I'm back from the transformer-cubicle builder. They want an indoor 12 kV three-pole load break switch with fuse bases and an earthing switch on the outgoing side, to sit ahead of distribution transformers. Plan on 2,000 a year.

**Duty**
- 630 A carried and broken at 50 Hz. Fuses up to 100 A clear short circuits; at transfer we break up to 1.3 kA.
- 20 kA for 1 s and 50 kA peak, also when earthed.
- 75 kV impulse, 42 kV for a minute. At least 120 mm of air between poles and to earth, and a visible open gap of at least 150 mm.
- 2,000 operations, in a dry room. The cubicle guards live parts.

**Fit**
- M16 wall bolts in two rows 576 mm apart, at 0, 445 and 725 mm along each row.
- Poles at 210 mm. Lugs: M10 incoming, M12 outgoing, M12 earth.
- Fuses with 292 mm bodies and caps 45 mm across by 33 mm long. Medium striker to IEC 60282-1: at least 20 mm and 0.5 J.
- The installer runs 3/4 inch drive pipes to the front panel. We supply the main switch's panel handle; he has his own for earthing.
- Within 1,000 mm long, 950 mm wide and 600 mm off the wall, without panel handle and pipes. No more than 65 kg, for two fitters.

**Use**
- Closing and opening speed must not depend on the operator's hand.
- No more than 200 N at the main handle. It must survive 250 N against a jammed drive.
- One blown fuse opens all three poles and works a signal contact.
- Nobody may be able to earth a closed switch or close an earthed one.
- Fuses are changed without tools.

We are a switchgear maker with a sheet-metal and machine shop. Press dies are only for pieces that repeat on every pole, and assembly is by hand with ordinary tools.

---

## What the duty asks of copper and air

A 40 x 5 bar has 200 mm²: 630 / 200 = 3.2 A/mm². At 20 kA, 100 A/mm² for 1 s heats it by about (10⁸)² x 2·10⁻⁸ / 3.45·10⁶ = 58 K. The slot for the striker lever leaves 120 mm², but only in the fuse limb, which carries 100 A.

The earth path narrows to 100 mm² in contact and braid. That is 200 A/mm² for 1 s, so it needs a test.

## Fuse, gap and blades within a metre

| Choice | Taken | Rejected, and why |
|---|---|---|
| Layout | Switch and fuse in line, 904 long | Switch above the fuse: fuse top 368 + 120 air + 303 for open blades = 791, over 600 |
| Moving contact | Twin blades astride the fixed contact | Single blade: only its spring holds it against 50 kA |
| Breaking the arc | Gas-emitting tube beside the blades | Open horns: a loose arc, with the next pole 130 away. Vacuum bottles: no visible gap, so a second switch |
| Stored energy | Separate closing and opening springs | One over-centre spring: a 0.5 J striker would have to push about 20 J back over centre |
| Rails | Folded 4 mm sheet, about 3.3 kg each | Rolled 100 channel at 10.6 kg/m: 8.3 kg each |

Three rows of 140 mm posts stand on the frame. Between the facing bar ends the open gap is 170.

The blades are 32 x 6. At 50 kA each carries 25 kA, and they attract: 2·10⁻⁷ x 25,000² / 0.046 x 0.307 m = 830 N. That clamps them on the fixed contact when they need it most. A crank of 80, a rod of 252 and a blade arm of 75 turn 58° of shaft into 56° of blade.

## Closing and opening at the springs' pace

Pulling the handle turns a carrier 86° on the main shaft and squeezes two nested springs by 40 mm, from 980 to 1,580 N: 1,280 N x 40 mm = 51 J. The carrier rests 6° past dead centre. Pushing the handle back brings it over, and it runs free for 22° before a pawl takes up the shaft. The hand can't slow what follows.

Closing stretches two opening springs of 6.4 N/mm each from 21 to 60 mm, which stores 20 J. So a closed switch is always ready to open. Closed, the closing springs hold 51 N m against 31 N m. Polyurethane buffers end both strokes.

## Drawing the arc into a tube

A spring catch on the fixed contact holds a ball at the tube's end. As the blades leave, the ball draws an acetal liner 70 mm out of the tube. A sprung arcing rod follows for the first part, carrying the current, then snaps home. The contact fingers end at 92 + 70 = 162 and the rod's tip at 99, so the arc burns across 63 mm of narrow bore. Its heat boils gas off the acetal, which blows out through four vents.

## Half a joule to free the latch

The opening springs press the latch with 31 N m / 24.5 mm = 1,270 N. A sliding latch at 0.15 friction, moved 1.3 mm, would take 0.25 J, half of what the striker gives. So the pawl holds a roller instead. Striker lever, insulating link and trip rod lift it. I estimate release after 18 mm and 0.2 J. The same rod works the signal switch.

## Earthing, and barring the wrong order

The earthing blades swing 90° on their own shaft, which lies under the fuses. An over-centre spring throws them through the second half: 715 N x 18 mm = 13 J. A slotted hub lets them run ahead of the hand.

Two locks act on the earthing shaft:
- Closing the main shaft pushes a pin 15 mm into the earthing shaft.
- Charging draws a slotted bar 56 mm, over flats on the earthing shaft. While the switch is earthed the bar stops the carrier early, so no closing can be stored.

## The panel handle

At the end of the stroke the line of the handle's links passes 11.2 mm from its pivot. A jam then gives 250 N x 300 / 11.2 = 6.7 kN, shared by two links. That is about 160 MPa at their knee, in S355.

## Materials and processes at 2,000 a year

| Pieces | Material | Process, and what it asks |
|---|---|---|
| Rails, cross members | S235 | Laser, fold, weld, paint; bearing seats masked |
| Shafts | S355 | 30 mm bright bar, turned journals |
| Levers, cheeks, cranks | S235, S355 | Laser; bores reamed after welding where two must line up. The six crank arms are blanked |
| Steel pins, rods, stops | C45, S355, S235, 11SMnPb30 | Turned from bar |
| Pawl, roller, pawl pin | 16MnCr5 | Case-hardened and ground |
| Catch wheel | C45 | Turned and milled |
| Posts | Epoxy, brass inserts | Pressure gelation; rounded sheds |
| Bars, blades | Copper | Blanked, bent, silver plated |
| Fuse clips, arc catches | Phosphor bronze | Stamped spring-hard |
| Arc tubes; liners | BMC; acetal | Pressed round a core; turned |
| Arcing tips | Tungsten-copper | Sintered, brazed on |
| Pull rods; trip links, trip cranks, striker levers | PC; PA6 grades | Injection moulded, 1° draft |
| Handle housings | Ductile iron | Sand cast, faces milled |
| Buffers; guards | PU; EPDM | Moulded |
| Springs | Spring steel | Coiled |

Bought: fasteners, clips, PTFE-lined bushes, disc springs, earth braid, signal switch, terminal strip and lock pin.

## Order of assembly

1. Weld the main shaft, then the frame round it; paint; press in the bushes.
2. Fit buffers and opening springs.
3. Lower the earthing shaft into the rails' notches; add its spring and the interlock.
4. Fit the trip rod and signal switch, then the spring drive.
5. Bolt on posts, contacts and clips.
6. Build tubes and blades, hinge them, pin the pull rods.
7. Grease the contacts, cycle the switch upright, discharge it.
8. Build the panel handle as a separate unit and pack it inside the frame.

## Check against the brief

| Target | Verdict |
|---|---|
| 1,000 x 950 x 600 | Met: 904 x 856 x 538 |
| 65 kg | Met on estimate: the pieces as sized add up to 59 kg, so weigh the first one |
| 120 air | Missed with the drive charged: the horn of the carrier's inner cheek then stands √(54² + 92²) = 107 from a hinge contact, and the rim of the post between them adds less than the missing 13. Horn and stop must move round the shaft, to where the horn stays low. Otherwise met at rest: 130 between poles; 223 - 99 = 124 to earth, from an earth contact down to a stop cam, and √(93² + 87²) = 127 from a closed blade's edge to the spring link. The bolts through all blades have their heads toward the drive: their threads stand out 18 mm more, and would dip a few mm below 120 for an instant, as the closing blades overrun. The blade's edge then comes to √(86² + 87²) = 122 by my estimate, so the overrun must be measured |
| 150 open gap | Met: 170 |
| Wall bolts, pole pitch, lugs, fuse size | Met; two wall bolts lie under the spring drive and one under the interlock rod, and these need an open spanner |
| 3/4 inch drive pipes | Met at the handle and the earthing link, whose 20 mm studs fit the pipe's bore; a 15 mm stud would have to be centred for welding. The installer also adds an eye at the main crank, and sets that crank to the way his pipe comes from. As packed, its nose stays 5 mm clear of the wall face at full charge; one hole of its disc further round, which is 36°, it would reach 11 mm behind, and the next four holes would also take it behind, so the fitting instructions must rule all five out |
| Fuses changed without tools | Met: wire clasps swing aside by finger |
| Speed independent of the hand | Met by the free travel; times to be tested |
| 200 N at the handle | To be tested; estimate 175 N |
| 250 N on a jam | Met in the links, 160 MPa against a yield of 355; whole drive to be tested |
| Striker trip and signal | To be tested; 18 of 20 mm leaves little room |
| Interlocks | Met by geometry; forced attempts to be tested |
| 630 A, 1.3 kA, 20 and 50 kA, 75 and 42 kV, 2,000 operations | To be tested |

Weak spots, all still open:
- On closing, the main shaft rebounds by about 8°. A surplus of about 20 N m must push it home against some 16 N m of friction, so the contacts have to stay greased. Dry, they could leave the blades short of home and burning, so sure closing is a need missed: an oil damper must replace the buffer at the closed stop. Its force, stroke and room still have to be worked out.
- The pull rods stop the closing blades with about 1.7 kN. A broken one can leave its pole live while the earthing switch is free, so their ribs are 26 mm wide, with sheds of 37. Ribs of 22 could buckle sideways at 2 kN if the eyes gave no support; 26 gives nearly 2 kN x (26/22)³ = 3.3 kN. Their eyes must still stand the blow in a test.
- The pawl takes up the shaft with a blow of about 10 kN on a small roller: 10,000 / (8 x 12) = 104 MPa on its bush. Both must last 2,000 such blows in a test, or be made larger.

The model that follows doesn't have the damper or the moved horn yet. Before release, draw both in, then try closing with dry contacts.

design.py (build123d, millimetres) builds the pieces and their assembly, and ends with product, the parts list, where each made piece names the folder of its shop programs. Its other words: bodies: what moves as one, the first standing still; joins: how the copies of a body hold; joints: a tree, each at 0 in the pose drawn; after: joints that move first; stops: copies that meet at the end of a range; loops: pins that close a linkage; followers: pushed along until they touch; springs: their two ends; order: each copy with the way it comes from, and how far; show: about six seconds of the product at work; stands: false if it is held, hung or bolted down; mounted: what a wall, door or bench holds; along: threaded on before the wire is fixed; limbs: a latch, tab or flap that bends as part of its piece; yearly: how many are made in a year; spec: the ratings, loads, sizes and flows of such a product; tools: tool points with their payload; harnesses: wires and cables with their ends, holds and runs, cut to length. Part 1 of 6:

FILE: design.py
"""Indoor 12 kV, 630 A load break switch with fuse bases, striker trip and earthing switch.


Pairs of numbers are (x, z) as seen from the interlock side; angles run anticlockwise from +x."""

from functools import cache
from math import acos, asin, atan2, cos, degrees, dist, hypot, radians, sin, sqrt, tan

from build123d import *


# Frame
POLE_PITCH = 210
POLES = (-POLE_PITCH, 0, POLE_PITCH)
FUSE_ROW, HINGE_ROW, FIXED_ROW = ROWS = (-480, 0, 220)
RAIL_FROM, RAIL_TO, RAIL_H, RAIL_FOOT, RAIL_T = -520, 260, 100, 45, 4
INSIDE = 260  # from the middle pole to a rail's inner face
OUTSIDE = INSIDE + RAIL_T
FOOT_SLOTS, FOOT_SLOT_Y, FOOT_SLOT = (-487, -42, 238), 288, (26, 18)  # for M16 wall bolts
CROSS_W, CROSS_H, CROSS_T, CROSS_TOP = 68, 35, 3, 90
SHAFT_D, JOURNAL_D, SHAFT_Z = 30, 29.9, 70
WELD_BORE = SHAFT_D + 0.2
MAIN, EARTH, TRIP = (65, SHAFT_Z), (-383, SHAFT_Z), (-105, SHAFT_Z)
BOSS_D, BOSS_SPIGOT, BOSS_L, BUSH_D, BUSH_L, BUSH_FLANGE = 44, 40, 16, 34, 16, (42, 2)
CLEAR = {4: 4.5, 5: 5.5, 6: 6.6, 8: 9, 10: 11, 12: 13.5}  # clearance holes
SNUG = {6: 6.2, 8: 8.2, 10: 10.2, 12: 12.2}  # holes that locate a bolt or turn on it
EARTH_BOLT, SPARE_WEB_HOLE, SPARE_FOOT_HOLES = (-463, 40), (154, 56), ((160, -36), (200, -36))

# Posts and contacts
POST_H, POST_D, CORE_D, SHED_D, SHED_PITCH, FIRST_SHED = 140, 70, 56, 89, 36, 25
POST_TOP = CROSS_TOP + POST_H
INSERTS = {12: (22, 32), 10: (16, 24), 6: (10, 20)}  # thread: outside, length
INSERT_COVE, INSERT_FLOOR = 3, 5
SIDE_SCREW = 17  # from a post's axis to its M6 inserts
BAR_W, BAR_T, BAR_R, BAR_RISE, BAR_HEEL, HEEL_R = 40, 5, 5, 55, 25, 16
BAR_TOP = POST_TOP + BAR_T
DECK = BAR_TOP + BAR_RISE  # the face of terminals and clip seats
FIXED_RISER, FIXED_END, FIXED_HOLE, FIXED_HOLE_D = 52, 124, 109, 10.5  # lug M10
RELIEF_R, RELIEF_DEPTH = 12, 1  # between the two lands on each edge of the fixed contact
HINGE_RISER, HINGE_END = -55, -154
FOOT_RISER, OUT_END, OUT_HOLE, OUT_HOLE_D = 50, -68, -44, 13  # lug M12
LAP_BOLTS, LAP_Z = (-11, 11), 33
GUIDE_T, GUIDE_SCREWS = 4, ((-8, 23), (8, 37))  # y, and height over the post
GUARD_T, GUARD_H, GUARD_REACH = 3, 7, 33
FUSE_CAP_D, FUSE_CAP_L, FUSE_BODY, FUSE_H = 45, 33, 292, 55  # HV fuse 292
CLIP_X = (-141, -141 - FUSE_BODY - FUSE_CAP_L)
CLIP_W, CLIP_T, CLIP_BASE, CLIP_WAIST, CLIP_NECK, CLIP_WRAP, CLIP_FLARE, CLIP_LIP, CLIP_R = 26, 1.5, 19, 13, 17, (-45, 30), 20, 10, 4.5
FUSE_STOP_W, FUSE_STOP_T, FUSE_STOP_H, FUSE_PLAY = 27, 1.5, 35, 2
CLIP_RIB_L, CLIP_RIB_W, CLIP_RIB_H = 4, 2, 0.8
CLASP_WIRE, CLASP_R, CLASP_EYE, CLASP_Z, CLASP_H, CLASP_DOWN, CLASP_NOTCH = 3, 4.5, 5, 12, 95, 65, 8
CATCH_FROM, CATCH_W, CATCH_T, CATCH_BASE, CATCH_R, CATCH_HOLE, CATCH_SLOT, CATCH_ROUND, BALL_D = 12, 24, 1.5, 10.5, 3, 7, 17, 3.5, 10
MOULD_DRAFT, CORE_DRAFT, WALL, RIB_ROOT = 1, 0.6, 3, 0.8

# Blades, pull rods, main shaft
HINGE = (-35, 264)
BLADE_W, BLADE_T, BLADE_L, ROD_ARM, TUBE_ARM, BLADE_RIVETS = 32, 6, 324, 75, 135, (265, 282)
BLADE_OUT, BLADE_DRAW, BEVEL, BEVEL_AT = BAR_W / 2 + BLADE_T, 1.2, 1, 20
BLADE_CLOSED = 1  # the closed blades rest at this angle, which leaves them room to overrun
RIVET_D, RIVET_SINK, BLADE_BOLT_L, ROD_BOLT_L, BOLT_THREAD = 4, 6.5, 75, 70, 22
FORK_T, FORK_L, FORK_H = 3, 36, 38
ROD_L, ROD_EYE_W, ROD_EYE_WALL, SPACER_D, SPIGOT_D, SLEEVE_D = 252, 19, 3.3, 14, 11, 12
ROD_DEPTH, ROD_W, ROD_RIB, ROD_SHED_D, ROD_SHED_W, ROD_SHED_ROOT, ROD_SHEDS = 19, 26, 3.5, 37, 33, 1.2, range(42, 205, 27)
CRANK_R, CRANK_OPEN, CRANK_T, CRANK_GAP, CRANK_W, CRANK_EYE_D, CRANK_SLEEVE_D, CRANK_PIN_D = 80, 30, 5, 20, 18, 42, 36, 8
MAIN_FROM, MAIN_TO, SPOT_D, SPOT_DEPTH = -306, 408, 16, 2
STOP_R, CLOSED_STOP_AT, STOP_ARM_T, SHOE_FROM, SHOE_L, SHOE_W, SHOE_T = 62, 212, 8, 44, 24, 16, 6
STOP_FLANGE, STOP_D, BUFFER_D, BUFFER_L, BUFFER_WASHER = (32, 3), 16, 42, 19, (30, 10.5, 2.5)
SPRINGS_Y, SPRING_PITCH, SPRING_ARM_Y, SPRING_ARM_R, SPRING_ARM_AT = -102, 24, 27, 42, -45
SPRING_ANCHOR, SPRING_BOLTS, ANCHOR_T, AXLE_D, AXLE_GROOVE_D = (262, 34), (-15, 15), 3, 10, 8
OPENING_SPRING = (20, 3.2, 35, 158)  # outside, wire, coils, free length

# Arc tube, along its axis from its pivot
TUBE_TILT, TUBE_H = -8, 28
TUBE_TAIL, COLLAR_FROM, BUSH_HALF, NOSE_LAND, TUBE_NOSE, BALL_AT = -112, -18, 8, 114, 126, 144
COLLAR_D, TUBE_D, NOSE_D, SOCKET_D, LINER_D, ARC_ROD_D = 34, 30, 27, 24, 14, 4
LINER_TRAVEL, ARC_ROD_TRAVEL, TUBE_SWING, COLLAR_GROOVE = 70, 24, 76, -8
LINER_BORE, CHAMBER_D, CHAMBER_FROM, VENT_D, VENT_AT, SOCKET_PIN_D, SOCKET_PIN_AT, SOCKET_RIM = 5.5, 9, 90, 4, 108, 3, 120, 13
TIP_D, TIP_AT, TIP_L, TIP_NECK, TIP_SPIGOT, LATCH_PLAY = 5, 86, 13, 4.5, (2.5, 4), 1.7
ROD_TAIL, ROD_HEAD_D, ROD_HEAD_T = TUBE_TAIL + 2, 20.6, 3
LINER_SEAT, ROD_SEAT = BUSH_HALF + 6, ROD_TAIL + 8  # where their springs bear on the heads of liner and arcing rod
FINGER_D, FINGER_BORE, FINGER_FROM, SLIT_TO, SOCKET_FROM, SLIT_W, BEAD_L, BEAD_D, NECK_R = 6.6, 5.3, 92, 107.5, 114, 0.8, 1, 4.2, 1.2
WIPER_D, WIPER_BORE, WIPER_BEAD, WIPER_SEAT, WIPER_ROOT = 5.4, 4.4, 3.7, 6, -4
HOOD_FROM, HOOD_TO, HOOD_T, HOOD_SCREW, HOOD_PILOT, HOOD_NOTCH = 114, 158, 1.5, 120, 1.9, 90
ROD_SPRING, LINER_SPRING, EYE_SPRING = (7, 0.8, 50, 148), (17, 1, 18, 185), (14.5, 1.5, 3, 21.5)  # outside, wire, coils, free length
TUBE_WIRE, TUBE_COILS, TUBE_COIL_R, TUBE_LEGS, TUBE_LEG_RISE = 1.8, 6, 8.6, (64, 35.5), 9.1
TUBE_EYE_D, TUBE_EYE_W, TUBE_EYE_BORE, TUBE_STUD_D, TUBE_STUD = 18, 10, 11, 8, (TUBE_H - COLLAR_D / 2, TUBE_H - 3.5)

# Spring drive, from the rail outward
CHEEK_R, CHEEK_T, OUTER_CHEEK_T, INNER_CHEEK, OUTER_CHEEK, CARRIER_BUSH_L = 47.5, 5, 10, 272, 304, 10
PAWL_Y, PAWL_T, TOOTH_T, ARM_Y, ARM_T, LINK_Y, LINK_T, DISC_Y = 294.5, 15, 18, 314.5, 6, 327, 8, 349
CARRIER_R, CARRIER_AT, CHARGE, CARRIER_PIN_D, CARRIER_STOP_D, CARRIER_STOP_L = 56, 100, 86, 14, 22, 16  # dead centre lies 22 degrees before the pawl takes up the shaft
WHEEL_R, WHEEL_HUB, WHEEL_T, TOOTH_FRONT, TOOTH_ROOT, BACK_ROOT, DOG_D, DOG_R, DOG_AT = 32, 47, 26, 6.5, 2.2, 5.5, 14, 31, 72
PAWL_R, PAWL_AT, PAWL_L, PAWL_TIP, DRAW_IN, PAWL_TAIL, PAWL_PIN_D, PAWL_BUSH_D, PAWL_EYE_R = 41.5, 230, 27, 0.8, 0.3, 4, 10, 12, 8.5
ROLLER_R, ROLLER_D, ROLLER_W, ROLLER_PIN_D, ROLLER_PIN_DEPTH, ROLLER_BUSH_D, ROLLER_SLOT = 24.5, 16, 12, 8, 18.6, 10, 12.3
DRIVE_PIN_R, DRIVE_PIN_D, DRIVE_PIN_AT, PICK_UP, LOST_MOTION = 56.5, 10, 215, 8, 90
TAIL_L, SEAT_ARM, SEAT_FROM, SEAT_W, POCKET_D, POCKET_DEPTH, POCKET_R = 23, 14, 12, 12, 6.5, 2, 0.5
CAN = (300, SHAFT_Z)
CAN_D, CAN_WALL, CAN_L, PLUG_L, LINK_L, SCREW_END = 60, 2, 148, 20, 107, 56
GUIDE_D, GUIDE_WALL, GUIDE_L, FLOOR_D, FLOOR_T, PLATE_AT, PLATE_T, SCREW_SHANK = 55, 2, 132, 52, 7, LINK_L + 2, 8, 14
CLOSING_SPRING, INNER_SPRING, PAWL_SPRING = (49, 5, 10, 190), (36.5, 4.2, 12.5, 171), (6, 0.7, 9, 23)  # outside, wire, coils, free length
BRACKET_T, BRACKET_R, BRACKET_OUT, BRACKET_BOLTS = 8, 15, LINK_Y + 32.5, ((207, 80), (233, 80), (220, 38), (246, 38))
HUB_D, HUB_SPIGOT, DISC_D, DISC_T, DISC_PCD, DISC_HOLES, NOSE_R, NOSE_PIN_D = 40, 36, 90, 5, 66, 10, 62, 10
OPERATOR_AT, WHEEL_PIN_D, TRUNNION_D, TRUNNION_HOLE, TRUNNION_SEAT, SPANNER_HOLE = 136, 8, 10, 10.5, 21, 4

# Fuse trip: the latch is free after 18 mm of the striker and 0.2 J; a medium striker of IEC 60282-1 gives at least 20 mm and 0.5 J
LEVER, LEVER_TAIL, LEVER_SLOT = (-113, 266), (-174, 252), (-106, 34, 16)
LEVER_BRACKET_W, LEVER_BRACKET_T, LINK_FORK_W, LINK_SLOT, TRIP_HUB_D = 48, 2, 14, 6.6, 20
PADDLE_Z, PADDLE_W, FORK_THROAT, LEVER_PIN_D, LINK_PIN_D = DECK + FUSE_H - LEVER[1], 22, 15, 6, 5
TRIP_D, TRIP_CRANK_R, TRIP_ARM_R, TRIP_ARM_AT, RETURN_ARM_R, TRIP_SWING, TRIP_T, TRIP_BAR_W = 12, 58, 14, -112, 48, 15, 4, 14
TRIP_BAR_Y, TRIP_STUD_AT, RETURN_X, RETURN_Y, STUD_SHANK, BAR_PIN_D, CROSS_PIN_D = 268, 87, -136, 280, 12, 6, 4
TRIP_SCREWS, TRIP_SETTING, TRIP_GAP, TRIP_PIN_L, LIFT_PIN_L, RETURN_SCREW_L = (106, 120), 4, 0.3, 12, 22, 40  # the screws lie along the bar
RETURN_SPRING, RETURN_SEATS = (8, 0.6, 12, 21), (4, 4.4)  # outside, wire, coils, free length; diameters inside its hooks
SWITCH_AT, SWITCH_SIZE, SWITCH_SCREWS, PLUNGER = (-167, 90), (64, 20, 30), ((-181, 84), (-145, 84)), (-113.5, 94)
STRIP_AT, LEADS_Z, LEADS_L = (-232, 40), 84, 50  # terminal strip of the signal switch
STRIP_POLES, STRIP_PITCH, STRIP_L, STRIP_W, STRIP_H, STRIP_HOLE = 3, 8, 23, 16.5, 13, 2.7
STRIP_TUBE, STRIP_BORE, STRIP_SCREW, STRIP_HEAD, STRIP_SY = 4.4, 2.8, 2.5, 4, 4.2

# Earthing switch and interlock
EARTH_FROM, EARTH_TO, EARTH_SWING, EARTH_END_HOLE, END_HOLE_D, NOTCH_W = -412, 432, 90, -385, 10, 34
EARTH_BLADE_Y, EARTH_BLADE_W, EARTH_BLADE_T, EARTH_BLADE_L = 4, 28, 3, 178
TONGUE_T, TONGUE_L, TONGUE_LEAD = 4, 68, 1.2
BLADE_LUG_T, BLADE_LUG_L, LUG_BOLTS, LUG_PIN, LUG_PIN_D, EARTH_BLADE_FROM, JOGGLE = 10, 94, ((-7, 78), (7, 78)), (0, 48), 6, 38, (97, 109)
EARTH_SQUEEZE, EARTH_SLEEVE_D, EARTH_LEAN = 144, 36, -4
PRESSURE_SPRING = (10, 1.8, 7, 26)  # outside, wire, coils, free length
PRESSURE_L, PRESSURE_GAP = 20, TONGUE_T - 0.4
BEARING_T, BEARING_BOLTS, CAM_Y, CAM_T, SECTOR_T = 8, ((-31, -20), (31, -20)), 240, 8, 5
CAM_STOP_R, CAM_STOP_AT, CAM_STOP_FOOT, CAM_SHOE_FROM, CAM_SHOE_L, CAM_NOTCH_R, SPARE_PLATE_HOLE = 44, -85, (26, 6.5), 23, 27, 8, (31, 15)
EARTH_DISC_Y, EARTH_HUB_L, HUB_PIN_D, EARTH_CRANK_AT, CURVED_GAP, CURVED_T = 420, 26, 8, 58, 18, 4
CURVED_END, CURVED_WAY, HUB_SLOT, HUB_SLOT_L, SNAP = (10, -87), 240, 8.6, 10, EARTH_SWING / 2
BRAID_Y, BRAID_W, BRAID_L, BRAID_T, BRAID_SEAT, PALM_L = 52, 25, 135, 4, 28, 16
LOCK_Y, LOCK_EYE_R, LOCK_EYE_AT, LOCK_PIN, LOCK_PIN_D, LOCK_GUIDE_W = -278, 30, 240, (-308, SHAFT_Z), 10, 26
GUIDE_BLOCK, GUIDE_DOWEL, GUIDE_DOWEL_D, CLEVIS_PIN_D = ((-13, 12), (-10, 30)), (-6, 9), 6, 6
CLEVIS_W, CLEVIS_L, CLEVIS_NOSE, CLEVIS_SLOT, CLEVIS_THROAT, TONGUE_W, ROOT_R, LOCK_ROD_D = 16, 24, 8, 8.4, 10, 8, 1, 16
EYE_D, EYE_FLATS, PIN_FLATS, CLEVIS_ROUND, CLEVIS_THREAD = 14, 14, 10, 6, 17.5
EYE_SEAT, EYE_SHANK = SHAFT_D / 2 - SPOT_DEPTH - LOCK_EYE_R, 36
LOCK_HOLE_D, BLOCK_Y, BLOCK_T, BLOCK_W, BLOCK_FLATS, BLOCK_SLOT, BLOCK_SEAT = 12, 281.9, 4, 49, 17, 19.4, 7

# Toggle of the earthing switch: an over-centre spring between two sectors, under the fuse member
TOGGLE_Y, TOGGLE_R, TOGGLE_AT, TOGGLE_REACH, SECTOR_GAP, TOGGLE_NOTCH = -95, 44, 245, 122, 33, (54, 9)
TOGGLE_PIN_D, TOGGLE_ROD_D, TOGGLE_HEAD_D, TOGGLE_HEAD, TOGGLE_SLACK, TOGGLE_THREAD = 10, 12, 18, 11, 5, 21
TOGGLE_SEAT_D, TOGGLE_SEAT_T, TOGGLE_SPIGOT = 30, 3, (20, 8)
ROCKER_D, ROCKER_FLAT, LUG_GAP, LUG_T, LUG_R = 20, 7, TOGGLE_SEAT_D + 2 * ROOT_R, 5, 17
TOGGLE_SPRING = (30, 4.2, 8.5, 96)  # outside, wire, coils, free length

# Hand mechanism: y from its front flange toward the rear, z from its lower edge
HAND = Location((-330, 10, 0), (0, 0, -4))
FLANGE_W, FLANGE_H, FLANGE_T, FLANGE_GAP, FLANGE_BOLTS = 74, 104, 8, 34, (54, 84)
HAND_GAP, HAND_CHEEK, HAND_PLATE_T, HAND_BUSH_D = 22, 8, 8, 13
HAND_LINK_T, HAND_PIN_D, PIPE_FORK_T, PIPE_FORK_L = 4, 8, 3, 58
INDEX_PIN_D, INDEX_THREAD, INDEX_NOSE, LOCK_LIFT = 6, (12, 1.5), (HAND_PLATE_T - HAND_GAP) / 2 + 0.5, 6
FLANGE_WAIST, CHEEK_H, HAND_SLOT, HAND_PAD_D, PAD_SLOPE, BOLT_SEAT_D, SAND_DRAFT, SAND_FILLET = 50, 70, (24, 82), 22, 50, 17, 1.5, 3
HANDLE_PIVOT, SECTOR_PIVOT = (-18, FLANGE_H / 2), (128, FLANGE_H / 2)
HANDLE_AT, HANDLE_L, INDEX_R, OUTPUT_R, OUTPUT_AT, FORK_AT, PIPE_AT = 158, 316, 25, 70, 14, 141, -50
HANDLE_CRANK_R, SECTOR_CRANK_R, SECTOR_MID, HORN_SEAT = 27, 30, -92, 46.5
HAND_LINK_L, HAND_LINK_W, HAND_LINK_KNEE = SECTOR_PIVOT[0] - HANDLE_PIVOT[0], 16, (25, -5.5)
SHANK_D, SHANK_WALL, SHANK_FROM, SHANK_TO = 18, 3, 40, HANDLE_L - 20
DISC_CLOSE, DISC_CHARGE = -16, PICK_UP + CHARGE  # the stroke of hand sector and operating disc, from neutral

# Standard parts
HEXAGON = {4: 7, 5: 8, 6: 10, 8: 13, 10: 16, 12: 18}
HEAD_H = {6: 4, 8: 5.3, 10: 6.4, 12: 7.5}
NUT_H = {4: 3.2, 5: 4.7, 6: 5.2, 8: 6.8, 10: 8.4, 12: 10.8}
WASHER = {5: (5.3, 10, 1), 6: (6.4, 12, 1.6), 8: (8.4, 16, 1.6), 10: (10.5, 20, 2), 12: (13, 24, 2.5)}
LOCK_WASHER = {6: (6.1, 11.8, 1.6), 8: (8.1, 14.8, 2), 10: (10.2, 18.1, 2.2), 12: (12.2, 21.1, 2.5)}
PAN_HEAD = {2.2: (4.2, 1.8), 2.5: (5, 2.1), 4: (8, 3.1), 5: (9.5, 3.7), 6: (12, 4.6)}
E_CLIP = {4: (9, 0.7), 5: (11, 0.7), 6: (12, 0.7), 8: (16, 1), 10: (20, 1.2)}
SPRING_PINS = {3: (0.6, 0.6), 4: (0.8, 0.75), 6: (1.2, 1.3), 8: (1.5, 1.8), 10: (2, 2.2)}  # wall, taper
DISC_SPRING, HINGE_DISCS, CONTACT_DISCS = (23, 8.2, 0.9), (3, 1.4), (5, 1.05)  # outside, inside, thickness; number and height as squeezed
CIRCLIP_GROOVE_D, CIRCLIP_GROOVE_W, SHIM = 28.6, 1.6, (16, 10, 1.5)  # DIN 471 30; DIN 988
PRESS = 0.04  # interference of a press fit

RIGHT, LEFT, FAR, NEAR, UP, DOWN = (1, 0, 0), (-1, 0, 0), (0, 1, 0), (0, -1, 0), (0, 0, 1), (0, 0, -1)
STANDING = (Align.CENTER, Align.CENTER, Align.MIN)
ORIGIN, SIDES = (0, 0), (-1, 1)


def polar(r, angle, about=ORIGIN):
    return about[0] + r * cos(radians(angle)), about[1] + r * sin(radians(angle))


def heading(a, b):
    return degrees(atan2(b[1] - a[1], b[0] - a[0]))


def swung(point, angle, to=ORIGIN):
    """A point of a piece that is turned by angle and has its origin at to."""
    return polar(hypot(*point), heading(ORIGIN, point) + angle, to)


def between(a, b):
    return b[0] - a[0], b[1] - a[1]


def arm_angle(pivot, arm, end, link, side):
    """The angle of an arm whose tip is linked to end."""
    d = dist(pivot, end)
    return heading(pivot, end) + side * degrees(acos((arm**2 + d**2 - link**2) / (2 * arm * d)))


def blade_angle(shaft):
    """How far the blades stand open when the main shaft has turned so far toward closed."""
    return arm_angle(HINGE, ROD_ARM, polar(CRANK_R, CRANK_OPEN - shaft, MAIN), ROD_L, 1)


def shaft_angle(blade):
    return CRANK_OPEN - arm_angle(MAIN, CRANK_R, polar(ROD_ARM, blade, HINGE), ROD_L, -1)


BLADE_OPEN, MAIN_SWING = blade_angle(0), shaft_angle(BLADE_CLOSED)
CRANK_PIN, ROD_PIN, TUBE_PIVOT = polar(CRANK_R, CRANK_OPEN, MAIN), polar(ROD_ARM, BLADE_OPEN, HINGE), polar(TUBE_ARM, BLADE_OPEN, HINGE)
BALL = swung((BALL_AT, TUBE_H), BLADE_CLOSED + TUBE_TILT, polar(TUBE_ARM, BLADE_CLOSED, HINGE))  # where the catch holds it
RELIEF_Z = round(polar(FIXED_ROW + FIXED_RISER - HINGE[0], BLADE_CLOSED, HINGE)[1])  # under the middle of a closed blade
STOP, CLOSED_STOP = STOPS = (polar(STOP_R, 0, MAIN), polar(STOP_R, CLOSED_STOP_AT, MAIN))
STOP_ARM_Y, BUFFER_HALF = BOSS_L - OUTSIDE + 0.5 + STOP_ARM_T / 2, degrees(asin(BUFFER_D / 2 / STOP_R))
SHOES = ((CLOSED_STOP_AT + MAIN_SWING + BUFFER_HALF, 1), (-BUFFER_HALF, -1))  # the angle of each face, and the side on which the arm lies
CAM_STOP, CAM_HALF = polar(CAM_STOP_R, CAM_STOP_AT, EARTH), degrees(asin(BUFFER_D / 2 / CAM_STOP_R))
CAM_SHOES = ((CAM_STOP_AT - CAM_HALF, -1), (CAM_STOP_AT + EARTH_SWING + CAM_HALF, 1))
SPRING_PIN = polar(SPRING_ARM_R, SPRING_ARM_AT, MAIN)
CARRIER_PIN = polar(CARRIER_R, CARRIER_AT, MAIN)
CARRIER_SPACERS = [polar(DOG_R, DOG_AT - turn) for turn in (0, 120)]
CAN_AT, CAN_REACH = heading(CARRIER_PIN, CAN), dist(CARRIER_PIN, CAN)
CLOSING_ENDS = (PLATE_AT + PLATE_T, LINK_L + GUIDE_L - FLOOR_T)  # from the carrier pin
SPRINGS_AT, OPENING_HOOK = heading(SPRING_PIN, SPRING_ANCHOR), (AXLE_GROOVE_D + OPENING_SPRING[1]) / 2
OPENING_ENDS = (polar(-OPENING_HOOK, SPRINGS_AT, SPRING_PIN), polar(OPENING_HOOK, SPRINGS_AT, SPRING_ANCHOR))
PAWL = polar(PAWL_R, PAWL_AT, MAIN)
TOOTH_AT = arm_angle(MAIN, ROLLER_R, PAWL, PAWL_L + ROLLER_D / 2, -1)  # where the roller stands when the switch is closed
TOOTH_BACK = DOG_AT + degrees(asin(DOG_D / 2 / DOG_R)) + CHARGE + 1 - TOOTH_AT - MAIN_SWING
PAWL_TOE = (PAWL_L - PAWL_TIP, -DRAW_IN)
LATCHED_AT, NOSE_AT = (arm_angle(PAWL, hypot(*PAWL_TOE), MAIN, r + PAWL_TIP, 1) - heading(ORIGIN, PAWL_TOE) for r in (WHEEL_HUB / 2, WHEEL_R))
ROLLER, PAWL_LIFT = polar(ROLLER_R, TOOTH_AT + MAIN_SWING, MAIN), NOSE_AT - LATCHED_AT
PAWL_TURN = PAWL_AT + 90 + PAWL_LIFT  # latched, the pawl's tail points straight away from the shaft
RELEASE = PICK_UP - LOST_MOTION
CHEEK_GAP = OUTER_CHEEK - INNER_CHEEK - CHEEK_T
TRIP_PIN, RETURN_PIN = polar(TRIP_CRANK_R, 0, TRIP), polar(RETURN_ARM_R, -90, TRIP)
BAR_PIN, BAR_PIN_TRIPPED = (polar(TRIP_ARM_R, TRIP_ARM_AT + turn, TRIP) for turn in (0, TRIP_SWING))
TRIP_TIP = swung((-PAWL_TAIL - TRIP_GAP - BAR_PIN_D / 2, 2 - TAIL_L), PAWL_AT + 90, PAWL)
BAR_TRAVEL, BAR_WAY, BAR_REACH = dist(BAR_PIN, BAR_PIN_TRIPPED), heading(BAR_PIN, TRIP_TIP), dist(BAR_PIN, TRIP_TIP)
TRIP_STUD, RETURN_ANCHOR = polar(TRIP_STUD_AT, BAR_WAY, BAR_PIN), (RETURN_X, RETURN_PIN[1])
RETURN_ENDS = [polar(side * (d + RETURN_SPRING[1]) / 2, 0, pin) for side, d, pin in zip(SIDES, RETURN_SEATS, (RETURN_ANCHOR, RETURN_PIN))]
TRIP_LEVER_Y, TRIP_NOSE_Y, RETURN_CLIP_Y = TRIP_BAR_Y + TRIP_T + 0.5, TRIP_BAR_Y + TRIP_T, RETURN_Y + RETURN_SPRING[0] / 2 + 0.3
STRIP_FIXINGS = [swung((x, 0), 0, STRIP_AT) for x in (-STRIP_PITCH / 2, STRIP_PITCH / 2)]
LOCK_EYE = polar(LOCK_EYE_R, LOCK_EYE_AT, MAIN)
BLOCK_WAY, BLOCK_L = heading(EARTH, PAWL), dist(EARTH, PAWL)
BLOCK_TRAVEL = dist(EARTH, polar(PAWL_R, PAWL_AT + CHARGE, MAIN)) - BLOCK_L
BLOCK_GROOVES = [BLOCK_Y - BLOCK_SEAT / 2 - CIRCLIP_GROOVE_W, BLOCK_Y + BLOCK_SEAT / 2]  # where each begins
BEARING_LEFT, BEARING_RIGHT = (swung(p, 0, EARTH) for p in BEARING_BOLTS)
GUIDE_PIN = swung(GUIDE_DOWEL, 0, BEARING_RIGHT)
MAIN_NOSE, EARTH_NOSE = polar(OUTPUT_R, OPERATOR_AT, MAIN), polar(NOSE_R, EARTH_CRANK_AT, EARTH)
TOGGLE_PIN, ROCKER = polar(TOGGLE_R, TOGGLE_AT, EARTH), polar(TOGGLE_REACH, TOGGLE_AT - EARTH_SWING / 2, EARTH)  # dead centre lies at half the swing
TOGGLE_WAY, TOGGLE_L = heading(TOGGLE_PIN, ROCKER), dist(TOGGLE_PIN, ROCKER)
TOGGLE_ENDS = (TOGGLE_HEAD + TOGGLE_SEAT_T, TOGGLE_L - ROCKER_FLAT - TOGGLE_SEAT_T)  # from the toggle pin
TOGGLE_NUT = round(TOGGLE_L + ROCKER_D / 2 + TOGGLE_SLACK)
TOGGLE_END = TOGGLE_NUT + 14
FLANGE_HOLES = [(x * FLANGE_BOLTS[0] / 2, (FLANGE_H + z * FLANGE_BOLTS[1]) / 2) for x in SIDES for z in SIDES]
FLANGE_SEATS = (FLANGE_HOLES + [(0, FLANGE_H / 2 + z * HORN_SEAT) for z in SIDES], FLANGE_HOLES)  # front, with those of the handle's horns; rear
HOUSING_FACE, HOUSING_PIVOT, HAND_OUT = (FLANGE_T / 2, FLANGE_T / 2 + FLANGE_GAP), (HANDLE_PIVOT, SECTOR_PIVOT), HAND_GAP / 2 + HAND_CHEEK  # front, rear
OUTPUT_PIN, HAND_LINK_OUT = polar(OUTPUT_R, OUTPUT_AT, SECTOR_PIVOT), HAND_PLATE_T / 2 + 0.2 + HAND_LINK_T
HANDLE_PIN = polar(HANDLE_CRANK_R, HANDLE_AT + 90, HANDLE_PIVOT)
SECTOR_CRANK_AT = arm_angle(SECTOR_PIVOT, SECTOR_CRANK_R, HANDLE_PIN, HAND_LINK_L, 1)
CIRCLIP_Y, EARTH_PIN_Y = DISC_Y + 2 * DISC_T + 0.3, EARTH_DISC_Y - EARTH_HUB_L / 2


def sector_turn(disc):
    """How far the hand sector has turned from its packed place when the operating disc stands at that angle; both ends of the stroke lie equally far from dead centre."""
    return disc - (DISC_CLOSE + DISC_CHARGE) / 2 + SECTOR_MID - SECTOR_CRANK_AT


def handle_turn(disc):
    pin = polar(SECTOR_CRANK_R, SECTOR_CRANK_AT + sector_turn(disc), SECTOR_PIVOT)
    return arm_angle(HANDLE_PIVOT, HANDLE_CRANK_R, pin, HAND_LINK_L, -1) + 270 - HANDLE_AT


# Sketches and features that many pieces share


def outline(*corners):
    """A face through corners (u, v), or (u, v, radius) where they are rounded."""
    points, runs = [Vector(c[0], c[1]) for c in corners], []
    for k, (here, corner) in enumerate(zip(points, corners)):
        r = corner[2] if len(corner) > 2 else 0
        a, b = (points[k - 1] - here).normalized(), (points[(k + 1) % len(points)] - here).normalized()
        half = radians(a.get_angle(b)) / 2
        runs.append((here + a * (r / tan(half)), here + (a + b).normalized() * (r / sin(half) - r), here + b * (r / tan(half))) if r else (here,))
    with BuildSketch() as sketch:
        with BuildLine():
            for run, then in zip(runs, runs[1:] + runs[:1]):
                if len(run) == 3:
                    ThreePointArc(*run)
                if (then[0] - run[-1]).length > 1e-6:
                    Line(run[-1], then[0])
        make_face()
    return sketch.sketch


def strip(t, *path):
    """The edge of bent sheet: its middle line runs through (u, v), with (u, v, inner radius) at each bend."""
    ways = [heading(a, b) for a, b in zip(path, path[1:])]
    sides = {1: [], -1: []}
    for point, before, after in zip(path, ways[:1] + ways, ways + ways[-1:]):
        bend = (after - before + 180) % 360 - 180
        for side, row in sides.items():
            radius = point[2] + t * (side * bend < 0) if len(point) > 2 else 0
            row.append((*polar(t / 2 / cos(radians(bend / 2)), before + bend / 2 + 90 * side, point), radius))
    return outline(*sides[-1], *sides[1][::-1])


def both_sides(*half):
    """A path or outline from its right half."""
    return [(-p[0], *p[1:]) for p in half[::-1]] + list(half)


def lobes(*circles):
    """A face stretched round circles (u, v, radius), taken anticlockwise."""
    ways = [heading(a, b) - degrees(acos((a[2] - b[2]) / dist(a[:2], b[:2]))) for a, b in zip(circles, circles[1:] + circles[:1])]
    with BuildSketch() as sketch:
        with BuildLine():
            for k, (a, b) in enumerate(zip(circles, circles[1:] + circles[:1])):
                CenterArc(a[:2], a[2], ways[k - 1], (ways[k] - ways[k - 1]) % 360)
                Line(polar(a[2], ways[k], a), polar(b[2], ways[k], b))
        make_face()
    return sketch.sketch


def turned(start, *steps, bore=0, lead=0.5, mouth=0):
    """The half section of a round piece along z: from start, each step is (diameter, up to) and may end in a radius. Both ends are chamfered by lead, the bore by mouth."""
    rim, z = [], start
    for d, to, *radius in steps:
        rim, z = rim + [(d / 2, z), (d / 2, to, *radius)], to
    if lead:
        first, last = rim[0][0], rim[-1][0]
        rim = [(first - lead, start), (first, start + lead), *rim[1:-1], (last, z - lead), (last - lead, z)]
    hole = ((bore / 2 + mouth, z), (bore / 2, z - mouth), (bore / 2, start + mouth), (bore / 2 + mouth, start)) if mouth else ((bore / 2, z), (bore / 2, start))
    return Plane.XZ * outline(*rim, *hole)


def sharp_corners(sketch):
    """The corners of a sketch under way at which its edges don't run on smoothly."""
    ways = {v: [e.tangent_at(v.center()) for e in sketch.edges() if v in e.vertices()] for v in sketch.vertices()}
    return [v for v, (first, *others) in ways.items() if any(abs(first.dot(other)) < 0.999 for other in others)]


def drill(d, *places, plane=Plane.XY, depth=2000):
    """Holes square to a plane, reaching half of depth to each side of it."""
    with Locations(plane), Locations(*places):
        Cylinder(d / 2, depth, mode=Mode.SUBTRACT)


def bore(d, start, to, plane=Plane.XY):
    drill(d, ORIGIN, plane=plane.offset((start + to) / 2), depth=abs(to - start))


def block(xs, ys, zs, mode=Mode.ADD):
    with Locations((sum(xs) / 2, sum(ys) / 2, sum(zs) / 2)):
        Box(*(abs(b - a) for a, b in (xs, ys, zs)), mode=mode)


def flat(at, start, to, turn=0):
    """A milled flat so far along x, or turned from that, from the axis of a round piece, with a radius at its roots."""
    beyond = at + SHAFT_D * (1 if at > 0 else -1)
    extrude(Plane.XZ.rotated((0, 0, turn)) * outline((at, start, ROOT_R), (beyond, start), (beyond, to), (at, to, ROOT_R)), SHAFT_D, both=True, mode=Mode.SUBTRACT)


def core(start, *steps):
    """The half section of a mould's core that is drawn toward -z: each step is (least diameter, up to)."""
    rim, z = [], start
    for d, to in steps:
        rim, z = rim + [(d / 2 + (to - z) * tan(radians(CORE_DRAFT)), z), (d / 2, to)], to
    return Plane.XZ * outline((0, start), *rim, (0, z))


def boss(place, d, high, hole):
    """A moulded eye from the parting upward."""
    with Locations(place):
        Cone(d / 2, d / 2 - high * tan(radians(MOULD_DRAFT)), high, align=STANDING)
        Cone(hole / 2, hole / 2 + high * tan(radians(CORE_DRAFT)), high, align=STANDING, mode=Mode.SUBTRACT)


def pocket(shape, top, floor=WALL / 2):
    """It cores a moulding out from above, down to its web."""
    room = extrude(Plane.XY.offset(floor) * shape, top - floor, taper=-MOULD_DRAFT, mode=Mode.PRIVATE)
    add(room.fillet(RIB_ROOT, room.edges().group_by(Axis.Z)[0]), mode=Mode.SUBTRACT)


def wide(size):
    return -size / 2, size / 2


def groove(size, at, d):
    """Steps of a pin of diameter d up to and through the groove of a DIN 6799 clip."""
    return (d, at), (size, at + E_CLIP[size][1] + 0.05)


def ring(outside, inside, length, lead=0.3):
    with BuildPart() as piece:
        revolve(turned(0, (outside, length), bore=inside, lead=lead), Axis.Z)
    return piece.part


def headed_pin(d, grip, clip, head=3):
    """The head bears on z = 0; the clip's groove begins at grip."""
    with BuildPart() as pin:
        revolve(turned(-head, (d + 4, 0), *groove(clip, grip, d - 0.1), (d - 0.1, grip + head + 0.5)), Axis.Z)
    return pin.part


def coil(size, length):
    outside, wire = size[:2]
    return ring(outside, outside - 2 * wire, length, lead=0)


def hooked_coil(size, length, *pins):
    """A tension spring, from the wire of one hook to that of the other; each pin is (diameter, z)."""
    with BuildPart() as piece:
        add(coil(size, length))
        for d, z in pins:
            drill(d, (0, z), plane=Plane.XZ)
    return piece.part


# Standard parts


def hexagon(d, height):
    """A bolt's head or a nut, chamfered at both ends."""
    flat, edge = HEXAGON[d] / 2, 0.062 * HEXAGON[d]
    corner = flat / cos(radians(30))
    extrude(outline(*(polar(corner, 60 * k) for k in range(6))), height, UP)
    revolve(Plane.XZ * outline(ORIGIN, (flat - 0.05, 0), (corner + 0.05, edge), (corner + 0.05, height - edge), (flat - 0.05, height), (0, height)), Axis.Z, mode=Mode.INTERSECT)


def shank(d, length):
    revolve(Plane.XZ * outline((0, -length), (d / 2 - 0.6, -length), (d / 2, 0.6 - length), (d / 2, 0), ORIGIN), Axis.Z)


def key_socket(flats, top, depth):
    extrude(Plane.XY.offset(top) * outline(*(polar(flats / sqrt(3), 60 * k) for k in range(6))), depth, DOWN, mode=Mode.SUBTRACT)


@cache
def make_bolt(d, length):
    with BuildPart() as bolt:
        hexagon(d, HEAD_H[d])
        shank(d, length)
    return bolt.part


@cache
def make_nut(d, locking=False):
    with BuildPart() as nut:
        hexagon(d, NUT_H[d])
        if locking:
            with Locations((0, 0, NUT_H[d])):
                Cone(0.47 * HEXAGON[d], 0.4 * HEXAGON[d], 1.8 if d == 4 else 0.3 * d, align=STANDING)
        drill(d, ORIGIN)
    return nut.part


@cache
def make_cap_screw(d, length):
    with BuildPart() as screw:
        Cylinder(HEXAGON[d] / 2, d, align=STANDING)
        chamfer(screw.edges().sort_by(Axis.Z)[-1], 0.09 * d)
        key_socket(round(0.8 * d), d, 0.55 * d)
        shank(d, length)
    return screw.part


@cache
def make_pan_screw(d, length):
    across, high = PAN_HEAD[d]
    with BuildPart() as screw:
        Cylinder(across / 2, high, align=STANDING)
        fillet(screw.edges().sort_by(Axis.Z)[-1], high / 2)
        block(wide(0.9 * d), wide(d / 5), (high / 2, high), Mode.SUBTRACT)
        block(wide(d / 5), wide(0.9 * d), (high / 2, high), Mode.SUBTRACT)
        shank(d, length)
    return screw.part


@cache
def make_button_screw(d, length):
    rim, crown, high = 0.95 * d, 0.38 * d, 0.55 * d
    with BuildPart() as screw:
        with BuildSketch(Plane.XZ):
            with BuildLine():
                dome = RadiusArc((crown, high), (rim, 0.15 * high), d)
                Polyline(dome @ 1, (rim, 0), ORIGIN, (0, high), dome @ 0)
            make_face()
        revolve(axis=Axis.Z)
        key_socket(0.6 * d, high, 0.3 * d)
        shank(d, length)
    return screw.part


@cache
def make_shoulder_screw(length):
    with BuildPart() as screw:
        revolve(turned(-13, (8, -2.8), (6.25, 0), (9.98, length), (16, length + 7)), Axis.Z)
        key_socket(5, length + 7, 4.2)
    return screw.part


@cache
def make_washer(d):
    inside, outside, t = WASHER[d]
    return ring(outside, inside, t, lead=0)


@cache
def make_buffer_washer():
    return ring(*BUFFER_WASHER, lead=0)


@cache
def make_shim():
    return ring(*SHIM, lead=0)


@cache
def make_lock_washer(d):
    inside, outside, t = LOCK_WASHER[d]
    with BuildPart() as washer:
        revolve(turned(0, (outside, t), bore=inside, lead=0), Axis.Z)
        block((0, outside), wide(0.5), (0, t), Mode.SUBTRACT)
    return washer.part


@cache
def make_disc_spring(high):
    outside, inside, t = DISC_SPRING
    with BuildPart() as disc:
        revolve(Plane.XZ * outline((outside / 2, 0), (outside / 2, t), (inside / 2, high), (inside / 2, high - t)), Axis.Z)
    return disc.part


@cache
def make_e_clip(size):
    outside, t = E_CLIP[size]
    with BuildPart() as clip:
        revolve(turned(0, (outside, t), bore=size, lead=0), Axis.Z)
        block((0, outside), wide(0.8 * size), (0, t), Mode.SUBTRACT)
    return clip.part


@cache
def make_circlip():
    seat, t, gap = CIRCLIP_GROOVE_D / 2, 1.5, 4.2
    with BuildPart() as clip:
        with BuildSketch():
            with Locations((0, 0.7)):
                Circle(seat + 2.8)
            with Locations((0, -seat - 1)):
                RectangleRounded(gap + 8, 7.5, 1.5)
            Circle(seat, mode=Mode.SUBTRACT)
            with Locations((0, -seat)):
                Rectangle(gap, 12, mode=Mode.SUBTRACT)
        extrude(amount=t)
        drill(2, *both_sides((gap / 2 + 2, -seat - 2.5)))
    return clip.part


@cache
def make_spring_pin(d, length):
    wall, taper = SPRING_PINS[d]
    with BuildPart() as pin:
        with Locations((0, 0, -length / 2)):
            Cylinder(d / 2, length)
            chamfer(pin.edges().filter_by(GeomType.CIRCLE), taper, 0.5 * wall)
            Cylinder(d / 2 - wall, length, mode=Mode.SUBTRACT)
        with Locations((0, -d / 2, -length / 2)):
            Box(0.12 * d, d, length, mode=Mode.SUBTRACT)
    return pin.part


@cache
def make_rivet(d, grip, sink):
    """A round head outside; the other end is set flush in a countersink."""
    rim, high, cone = 0.875 * d, 0.6 * d, (sink - d) / 2
    with BuildPart() as rivet:
        with BuildSketch(Plane.XZ):
            with BuildLine():
                TangentArc((0, high), (rim, 0), tangent=(1, 0))
                Polyline((rim, 0), (d / 2, 0), (d / 2, cone - grip), (sink / 2, -grip), (0, -grip), (0, high))
            make_face()
        revolve(axis=Axis.Z)
    return rivet.part


@cache
def make_main_bush():
    """Its flange lies outside the rail, where a worn bush is prised off over the shaft's end."""
    (across, t), r, inside = BUSH_FLANGE, BUSH_D / 2, SHAFT_D / 2
    with BuildPart() as bush:
        lead_in = ((r - tan(radians(20)), t - BUSH_L), (r, t - BUSH_L + 1))
        revolve(Plane.XZ * outline((inside, t - BUSH_L), *lead_in, (r, 0), (across / 2, 0), (across / 2, t), (inside, t, 0.9 * t)), Axis.Z)
        block(wide(0.37), (-across, 0), wide(2 * BUSH_L), Mode.SUBTRACT)  # its joint
    return bush.part


@cache
def make_wrapped_bush(inside, outside, length):
    return ring(outside, inside + 0.04, length, lead=0.2)  # its bore as burnished after fitting


@cache
def make_dowel(d, length):
    return ring(d, 0, length)


@cache
def make_signal_switch():
    long, deep, high = SWITCH_SIZE
    with BuildPart() as case:
        with BuildSketch():
            RectangleRounded(long, high, 2)
        extrude(amount=deep / 2, both=True)
        for x, length in ((-23, 15), (10, 5)):  # terminals
            block((x - length / 2, x + length / 2), (high / 2, high / 2 + 5), (-9, -2))
        drill(CLEAR[4], *(between(SWITCH_AT, p) for p in SWITCH_SCREWS))
        drill(8, (PLUNGER[1] - SWITCH_AT[1], 0), plane=Plane.YZ.offset(long / 2), depth=24)
    return case.part


@cache
def make_signal_plunger():
    length = PLUNGER[0] - SWITCH_AT[0] - SWITCH_SIZE[0] / 2 + 8
    with BuildPart() as plunger:
        Cylinder(3.95, length, align=STANDING)
        fillet(plunger.edges().sort_by(Axis.Z)[0], 3)
    return plunger.part


def make_strip_housing():
    mid = 1.2 + STRIP_TUBE / 2
    with BuildPart() as housing:
        with BuildSketch():
            Rectangle(STRIP_L - 2, STRIP_HOLE + 2.4)  # the web that joins the poles
        extrude(amount=2.5)
        with GridLocations(STRIP_PITCH, 1, STRIP_POLES, 1):
            Box(STRIP_PITCH - 1, STRIP_W, mid + STRIP_TUBE / 2 + 0.8, align=(Align.CENTER, Align.CENTER, Align.MIN))
            with Locations((0, -STRIP_SY), (0, STRIP_SY)):
                Cylinder(STRIP_HEAD / 2 + 1.05, STRIP_H, align=(Align.CENTER, Align.CENTER, Align.MIN))
        with GridLocations(STRIP_PITCH, 1, STRIP_POLES - 1, 1):
            Cylinder(STRIP_HOLE / 2, 3 * STRIP_H, mode=Mode.SUBTRACT)  # for the fixing screws, whose heads sit between the towers
        with GridLocations(STRIP_PITCH, 1, STRIP_POLES, 1):
            with Locations(Location((0, 0, mid), (90, 0, 0))):
                Cylinder(STRIP_TUBE / 2 + 0.03, STRIP_W + 1, mode=Mode.SUBTRACT)
            with Locations((0, -STRIP_SY, mid), (0, STRIP_SY, mid)):
                Cylinder(STRIP_SCREW / 2 + 0.5, STRIP_H, align=(Align.CENTER, Align.CENTER, Align.MIN), mode=Mode.SUBTRACT)
            with Locations((0, -STRIP_SY, mid + STRIP_TUBE / 2), (0, STRIP_SY, mid + STRIP_TUBE / 2)):
                Cylinder(STRIP_HEAD / 2 + 0.25, STRIP_H, align=(Align.CENTER, Align.CENTER, Align.MIN), mode=Mode.SUBTRACT)  # room for the head to come down
    return housing.part


def make_strip_tubes():
    with BuildPart() as tubes:
        with GridLocations(STRIP_PITCH, 1, STRIP_POLES, 1):
            with Locations(Location((0, 0, 1.2 + STRIP_TUBE / 2), (90, 0, 0))):
                Cylinder(STRIP_TUBE / 2, STRIP_W - 4)
                Cylinder(STRIP_BORE / 2, STRIP_W, mode=Mode.SUBTRACT)
            with Locations((0, -STRIP_SY, 1.2 + STRIP_TUBE / 2), (0, STRIP_SY, 1.2 + STRIP_TUBE / 2)):
                Cylinder(STRIP_SCREW / 2 + 0.03, STRIP_H, align=(Align.CENTER, Align.CENTER, Align.MIN), mode=Mode.SUBTRACT)
    return tubes.part


def make_strip_screws():
    tip = 1.2 + STRIP_TUBE / 2 + STRIP_BORE / 2
    with BuildPart() as screws:
        with GridLocations(STRIP_PITCH, 1, STRIP_POLES, 1):
            with Locations((0, -STRIP_SY, tip), (0, STRIP_SY, tip)):
                Cylinder(STRIP_SCREW / 2, STRIP_H - 1.5 - tip, align=(Align.CENTER, Align.CENTER, Align.MIN))
            with Locations((0, -STRIP_SY, STRIP_H - 1.5), (0, STRIP_SY, STRIP_H - 1.5)):
                Cylinder(STRIP_HEAD / 2, 0.7 * STRIP_SCREW, align=(Align.CENTER, Align.CENTER, Align.MAX))
                Box(STRIP_HEAD + 1, 0.8, 1.8, mode=Mode.SUBTRACT)
    return screws.part


@cache
def make_lock_barrel():
    with BuildPart() as barrel:
        revolve(turned(INDEX_NOSE, (INDEX_THREAD[0], HAND_CHEEK), (15, HAND_CHEEK + 4), (11, 38), bore=INDEX_PIN_D), Axis.Z)
    return barrel.part


@cache
def make_lock_plunger():
    with BuildPart() as plunger:
        revolve(turned(INDEX_NOSE - LOCK_LIFT, (INDEX_PIN_D - 0.1, 38), (11, 52)), Axis.Z)
        drill(4, (0, 47), plane=Plane.XZ)  # for a pull ring
    return plunger.part

# Frame


def rail(side):
    """The web's inner face lies on y = 0; the foot points outward. Both rails are pierced for a drive on either side."""
    with BuildPart() as piece:
        section = strip(RAIL_T, (side * RAIL_T / 2, RAIL_H), (side * RAIL_T / 2, RAIL_T / 2, RAIL_T), (side * RAIL_FOOT, RAIL_T / 2))
        extrude(Plane.YZ.offset(RAIL_FROM) * section, RAIL_TO - RAIL_FROM, RIGHT)
        with BuildSketch():
            with Locations(*((x, side * (FOOT_SLOT_Y - INSIDE)) for x in FOOT_SLOTS)):
                SlotOverall(*FOOT_SLOT)
        extrude(amount=RAIL_T, mode=Mode.SUBTRACT)
        with BuildSketch(Plane.XZ):  # the earthing shaft is lowered into this notch
            with Locations((EARTH[0], RAIL_H)):
                SlotCenterToCenter(2 * (RAIL_H - SHAFT_Z), NOTCH_W, rotation=90)
        extrude(amount=RAIL_T, both=True, mode=Mode.SUBTRACT)
        drill(BOSS_SPIGOT + 0.2, MAIN, plane=Plane.XZ)
        drill(TRIP_D + (0.3 if side < 0 else 0.1), TRIP, plane=Plane.XZ)
        drill(SNUG[10], STOP, plane=Plane.XZ)
        drill(SNUG[8], BEARING_LEFT, BEARING_RIGHT, plane=Plane.XZ)
        drill(CLEAR[6], *BRACKET_BOLTS, (36, 85), plane=Plane.XZ)
        if side < 0:
            drill(CLEAR[12], EARTH_BOLT, plane=Plane.XZ)
            drill(CLEAR[10], SPARE_WEB_HOLE, plane=Plane.XZ)
            drill(CLEAR[4], *SPARE_FOOT_HOLES)
            drill(GUIDE_DOWEL_D, GUIDE_PIN, plane=Plane.XZ)
        else:
            drill(CLEAR[4], *SWITCH_SCREWS, RETURN_ANCHOR, plane=Plane.XZ)
            drill(SNUG[8], swung(SPARE_PLATE_HOLE, 0, EARTH), plane=Plane.XZ)
            drill(CLEAR[6], TRIP_STUD, plane=Plane.XZ)
            drill(STRIP_SCREW, *STRIP_FIXINGS, plane=Plane.XZ)  # tapped
    return piece.part


@cache
def make_near_rail():
    return rail(-1)


@cache
def make_far_rail():
    return rail(1)


def cross_member(row):
    with BuildPart() as piece:
        leg = (CROSS_W - CROSS_T) / 2
        extrude(Plane.XZ * strip(CROSS_T, *both_sides((leg, -CROSS_T / 2, CROSS_T), (leg, -CROSS_H))), INSIDE, both=True)
        drill(CLEAR[12], *((0, y) for y in POLES))
        if row == FIXED_ROW:
            drill(CLEAR[8], *((x, y) for x in SPRING_BOLTS for y in (SPRINGS_Y, -SPRINGS_Y)))
        if row == FUSE_ROW:
            drill(CLEAR[10], (BRAID_Y, SHAFT_Z - CROSS_TOP), plane=Plane.YZ.offset(leg), depth=2 * CROSS_T)
            with BuildSketch():  # the toggle's spring swings up into this notch
                with Locations((CROSS_W / 2, TOGGLE_Y)):
                    RectangleRounded(2 * TOGGLE_NOTCH[1], TOGGLE_NOTCH[0], 2)
            extrude(amount=-CROSS_H, mode=Mode.SUBTRACT)
    return piece.part


@cache
def make_fuse_member():
    return cross_member(FUSE_ROW)


@cache
def make_hinge_member():
    return cross_member(HINGE_ROW)


@cache
def make_contact_member():
    return cross_member(FIXED_ROW)


@cache
def make_bearing_boss():
    """The two are welded last, on the rails' inner side only, on sleeves that stand in for the bushes and keep them in line on the shaft."""
    with BuildPart() as piece:
        revolve(turned(0, (BOSS_SPIGOT, RAIL_T), (BOSS_D, BOSS_L), bore=BUSH_D, lead=0.3, mouth=BUSH_FLANGE[1]), Axis.Z)
    return piece.part


# Main shaft and opening springs


@cache
def make_main_shaft():
    """Its x axis lies along the interlock eye."""
    shoulder = INSIDE - BOSS_L - 1
    with BuildPart() as shaft:
        revolve(turned(MAIN_FROM, (JOURNAL_D, -shoulder), (SHAFT_D, shoulder), (JOURNAL_D, CIRCLIP_Y), (CIRCLIP_GROOVE_D, CIRCLIP_Y + CIRCLIP_GROOVE_W), (JOURNAL_D, MAIN_TO), lead=1.5), Axis.Z)
        drill(SNUG[8], (0, LOCK_Y), plane=Plane.YZ)
        for side in SIDES:  # spot faces
            drill(SPOT_D, (0, LOCK_Y), plane=Plane.YZ.offset(side * SHAFT_D / 2), depth=2 * SPOT_DEPTH)
        drill(WHEEL_PIN_D, (0, PAWL_Y), plane=Plane.XZ)
    return shaft.part


@cache
def make_crank_arm():
    with BuildPart() as arm:
        with BuildSketch() as sketch:
            Circle(CRANK_EYE_D / 2)
            add(lobes((0, 0, CRANK_W / 2), (CRANK_R, 0, CRANK_W / 2)))
            fillet(sharp_corners(sketch), CRANK_T)
        extrude(amount=CRANK_T / 2, both=True)
        drill(WELD_BORE, ORIGIN)
        drill(CRANK_PIN_D, (CRANK_R, 0))
    return arm.part


@cache
def make_crank_sleeve():
    return ring(CRANK_SLEEVE_D, WELD_BORE + 0.2, CRANK_GAP, lead=0.5)


@cache
def make_spring_arm():
    """It is saddled on the shaft's lower side."""
    with BuildPart() as arm:
        with BuildSketch() as sketch:
            add(lobes((0, 0, 12), (*polar(SPRING_ARM_R, SPRING_ARM_AT), 11), (48, -28, 3)))
            Circle(WELD_BORE / 2, mode=Mode.SUBTRACT)
            fillet(sharp_corners(sketch), 1)
        extrude(amount=CRANK_T / 2, both=True)
        drill(AXLE_D, polar(SPRING_ARM_R, SPRING_ARM_AT))
    return arm.part


@cache
def make_stop_arm():
    """A fan between two buffers: the shoe on one flank ends the opening stroke, that on the other the closing stroke"""
    flank = ((15, -8), (SHOE_FROM - 2, SHOE_T, 8), (SHOE_FROM + SHOE_L, SHOE_T, 2))
    closing, opening = ([(*swung((u, side * v), angle), *r) for u, v, *r in flank] for angle, side in SHOES)
    with BuildPart() as arm:
        with BuildSketch() as sketch:
            Circle(21)
            add(outline(*closing, *opening[::-1]))
            fillet(sharp_corners(sketch), STOP_ARM_T / 2)
        extrude(amount=STOP_ARM_T / 2, both=True)
        drill(WELD_BORE, ORIGIN)
    return arm.part


@cache
def make_stop_shoe(length=SHOE_L):
    """It spreads the blow over the buffer's length"""
    with BuildPart() as shoe:
        block((0, length), wide(SHOE_T), (0, SHOE_W))
    return shoe.part


@cache
def make_shaft_collar():
    return ring(38, WELD_BORE, 12, lead=0.5)


def buffer_post(foot, hole):
    """Its foot, as (diameter, height), stays under the buffer's face when that is squeezed."""
    with BuildPart() as stop:
        revolve(turned(0, foot, (STOP_D, foot[1] + BUFFER_L), bore=hole), Axis.Z)
    return stop.part


@cache
def make_open_stop():
    """The head of its bolt lies 4 from the near crank arm."""
    return buffer_post(STOP_FLANGE, SNUG[10])


@cache
def make_closed_stop():
    return buffer_post(STOP_FLANGE, 10)  # tapped


@cache
def make_buffer():
    """Polyester urethane of 95 Shore A and 30% rebound, 1300 N/mm under a shoe. On the wall the main shaft meets it with 12 J in opening and 13 J in closing; the earthing shaft leaves each of its two 5 J."""
    return ring(BUFFER_D, STOP_D, BUFFER_L, lead=1)


@cache
def make_crank_pin():
    return headed_pin(CRANK_PIN_D, CRANK_GAP + 2 * CRANK_T + 0.3, 6)
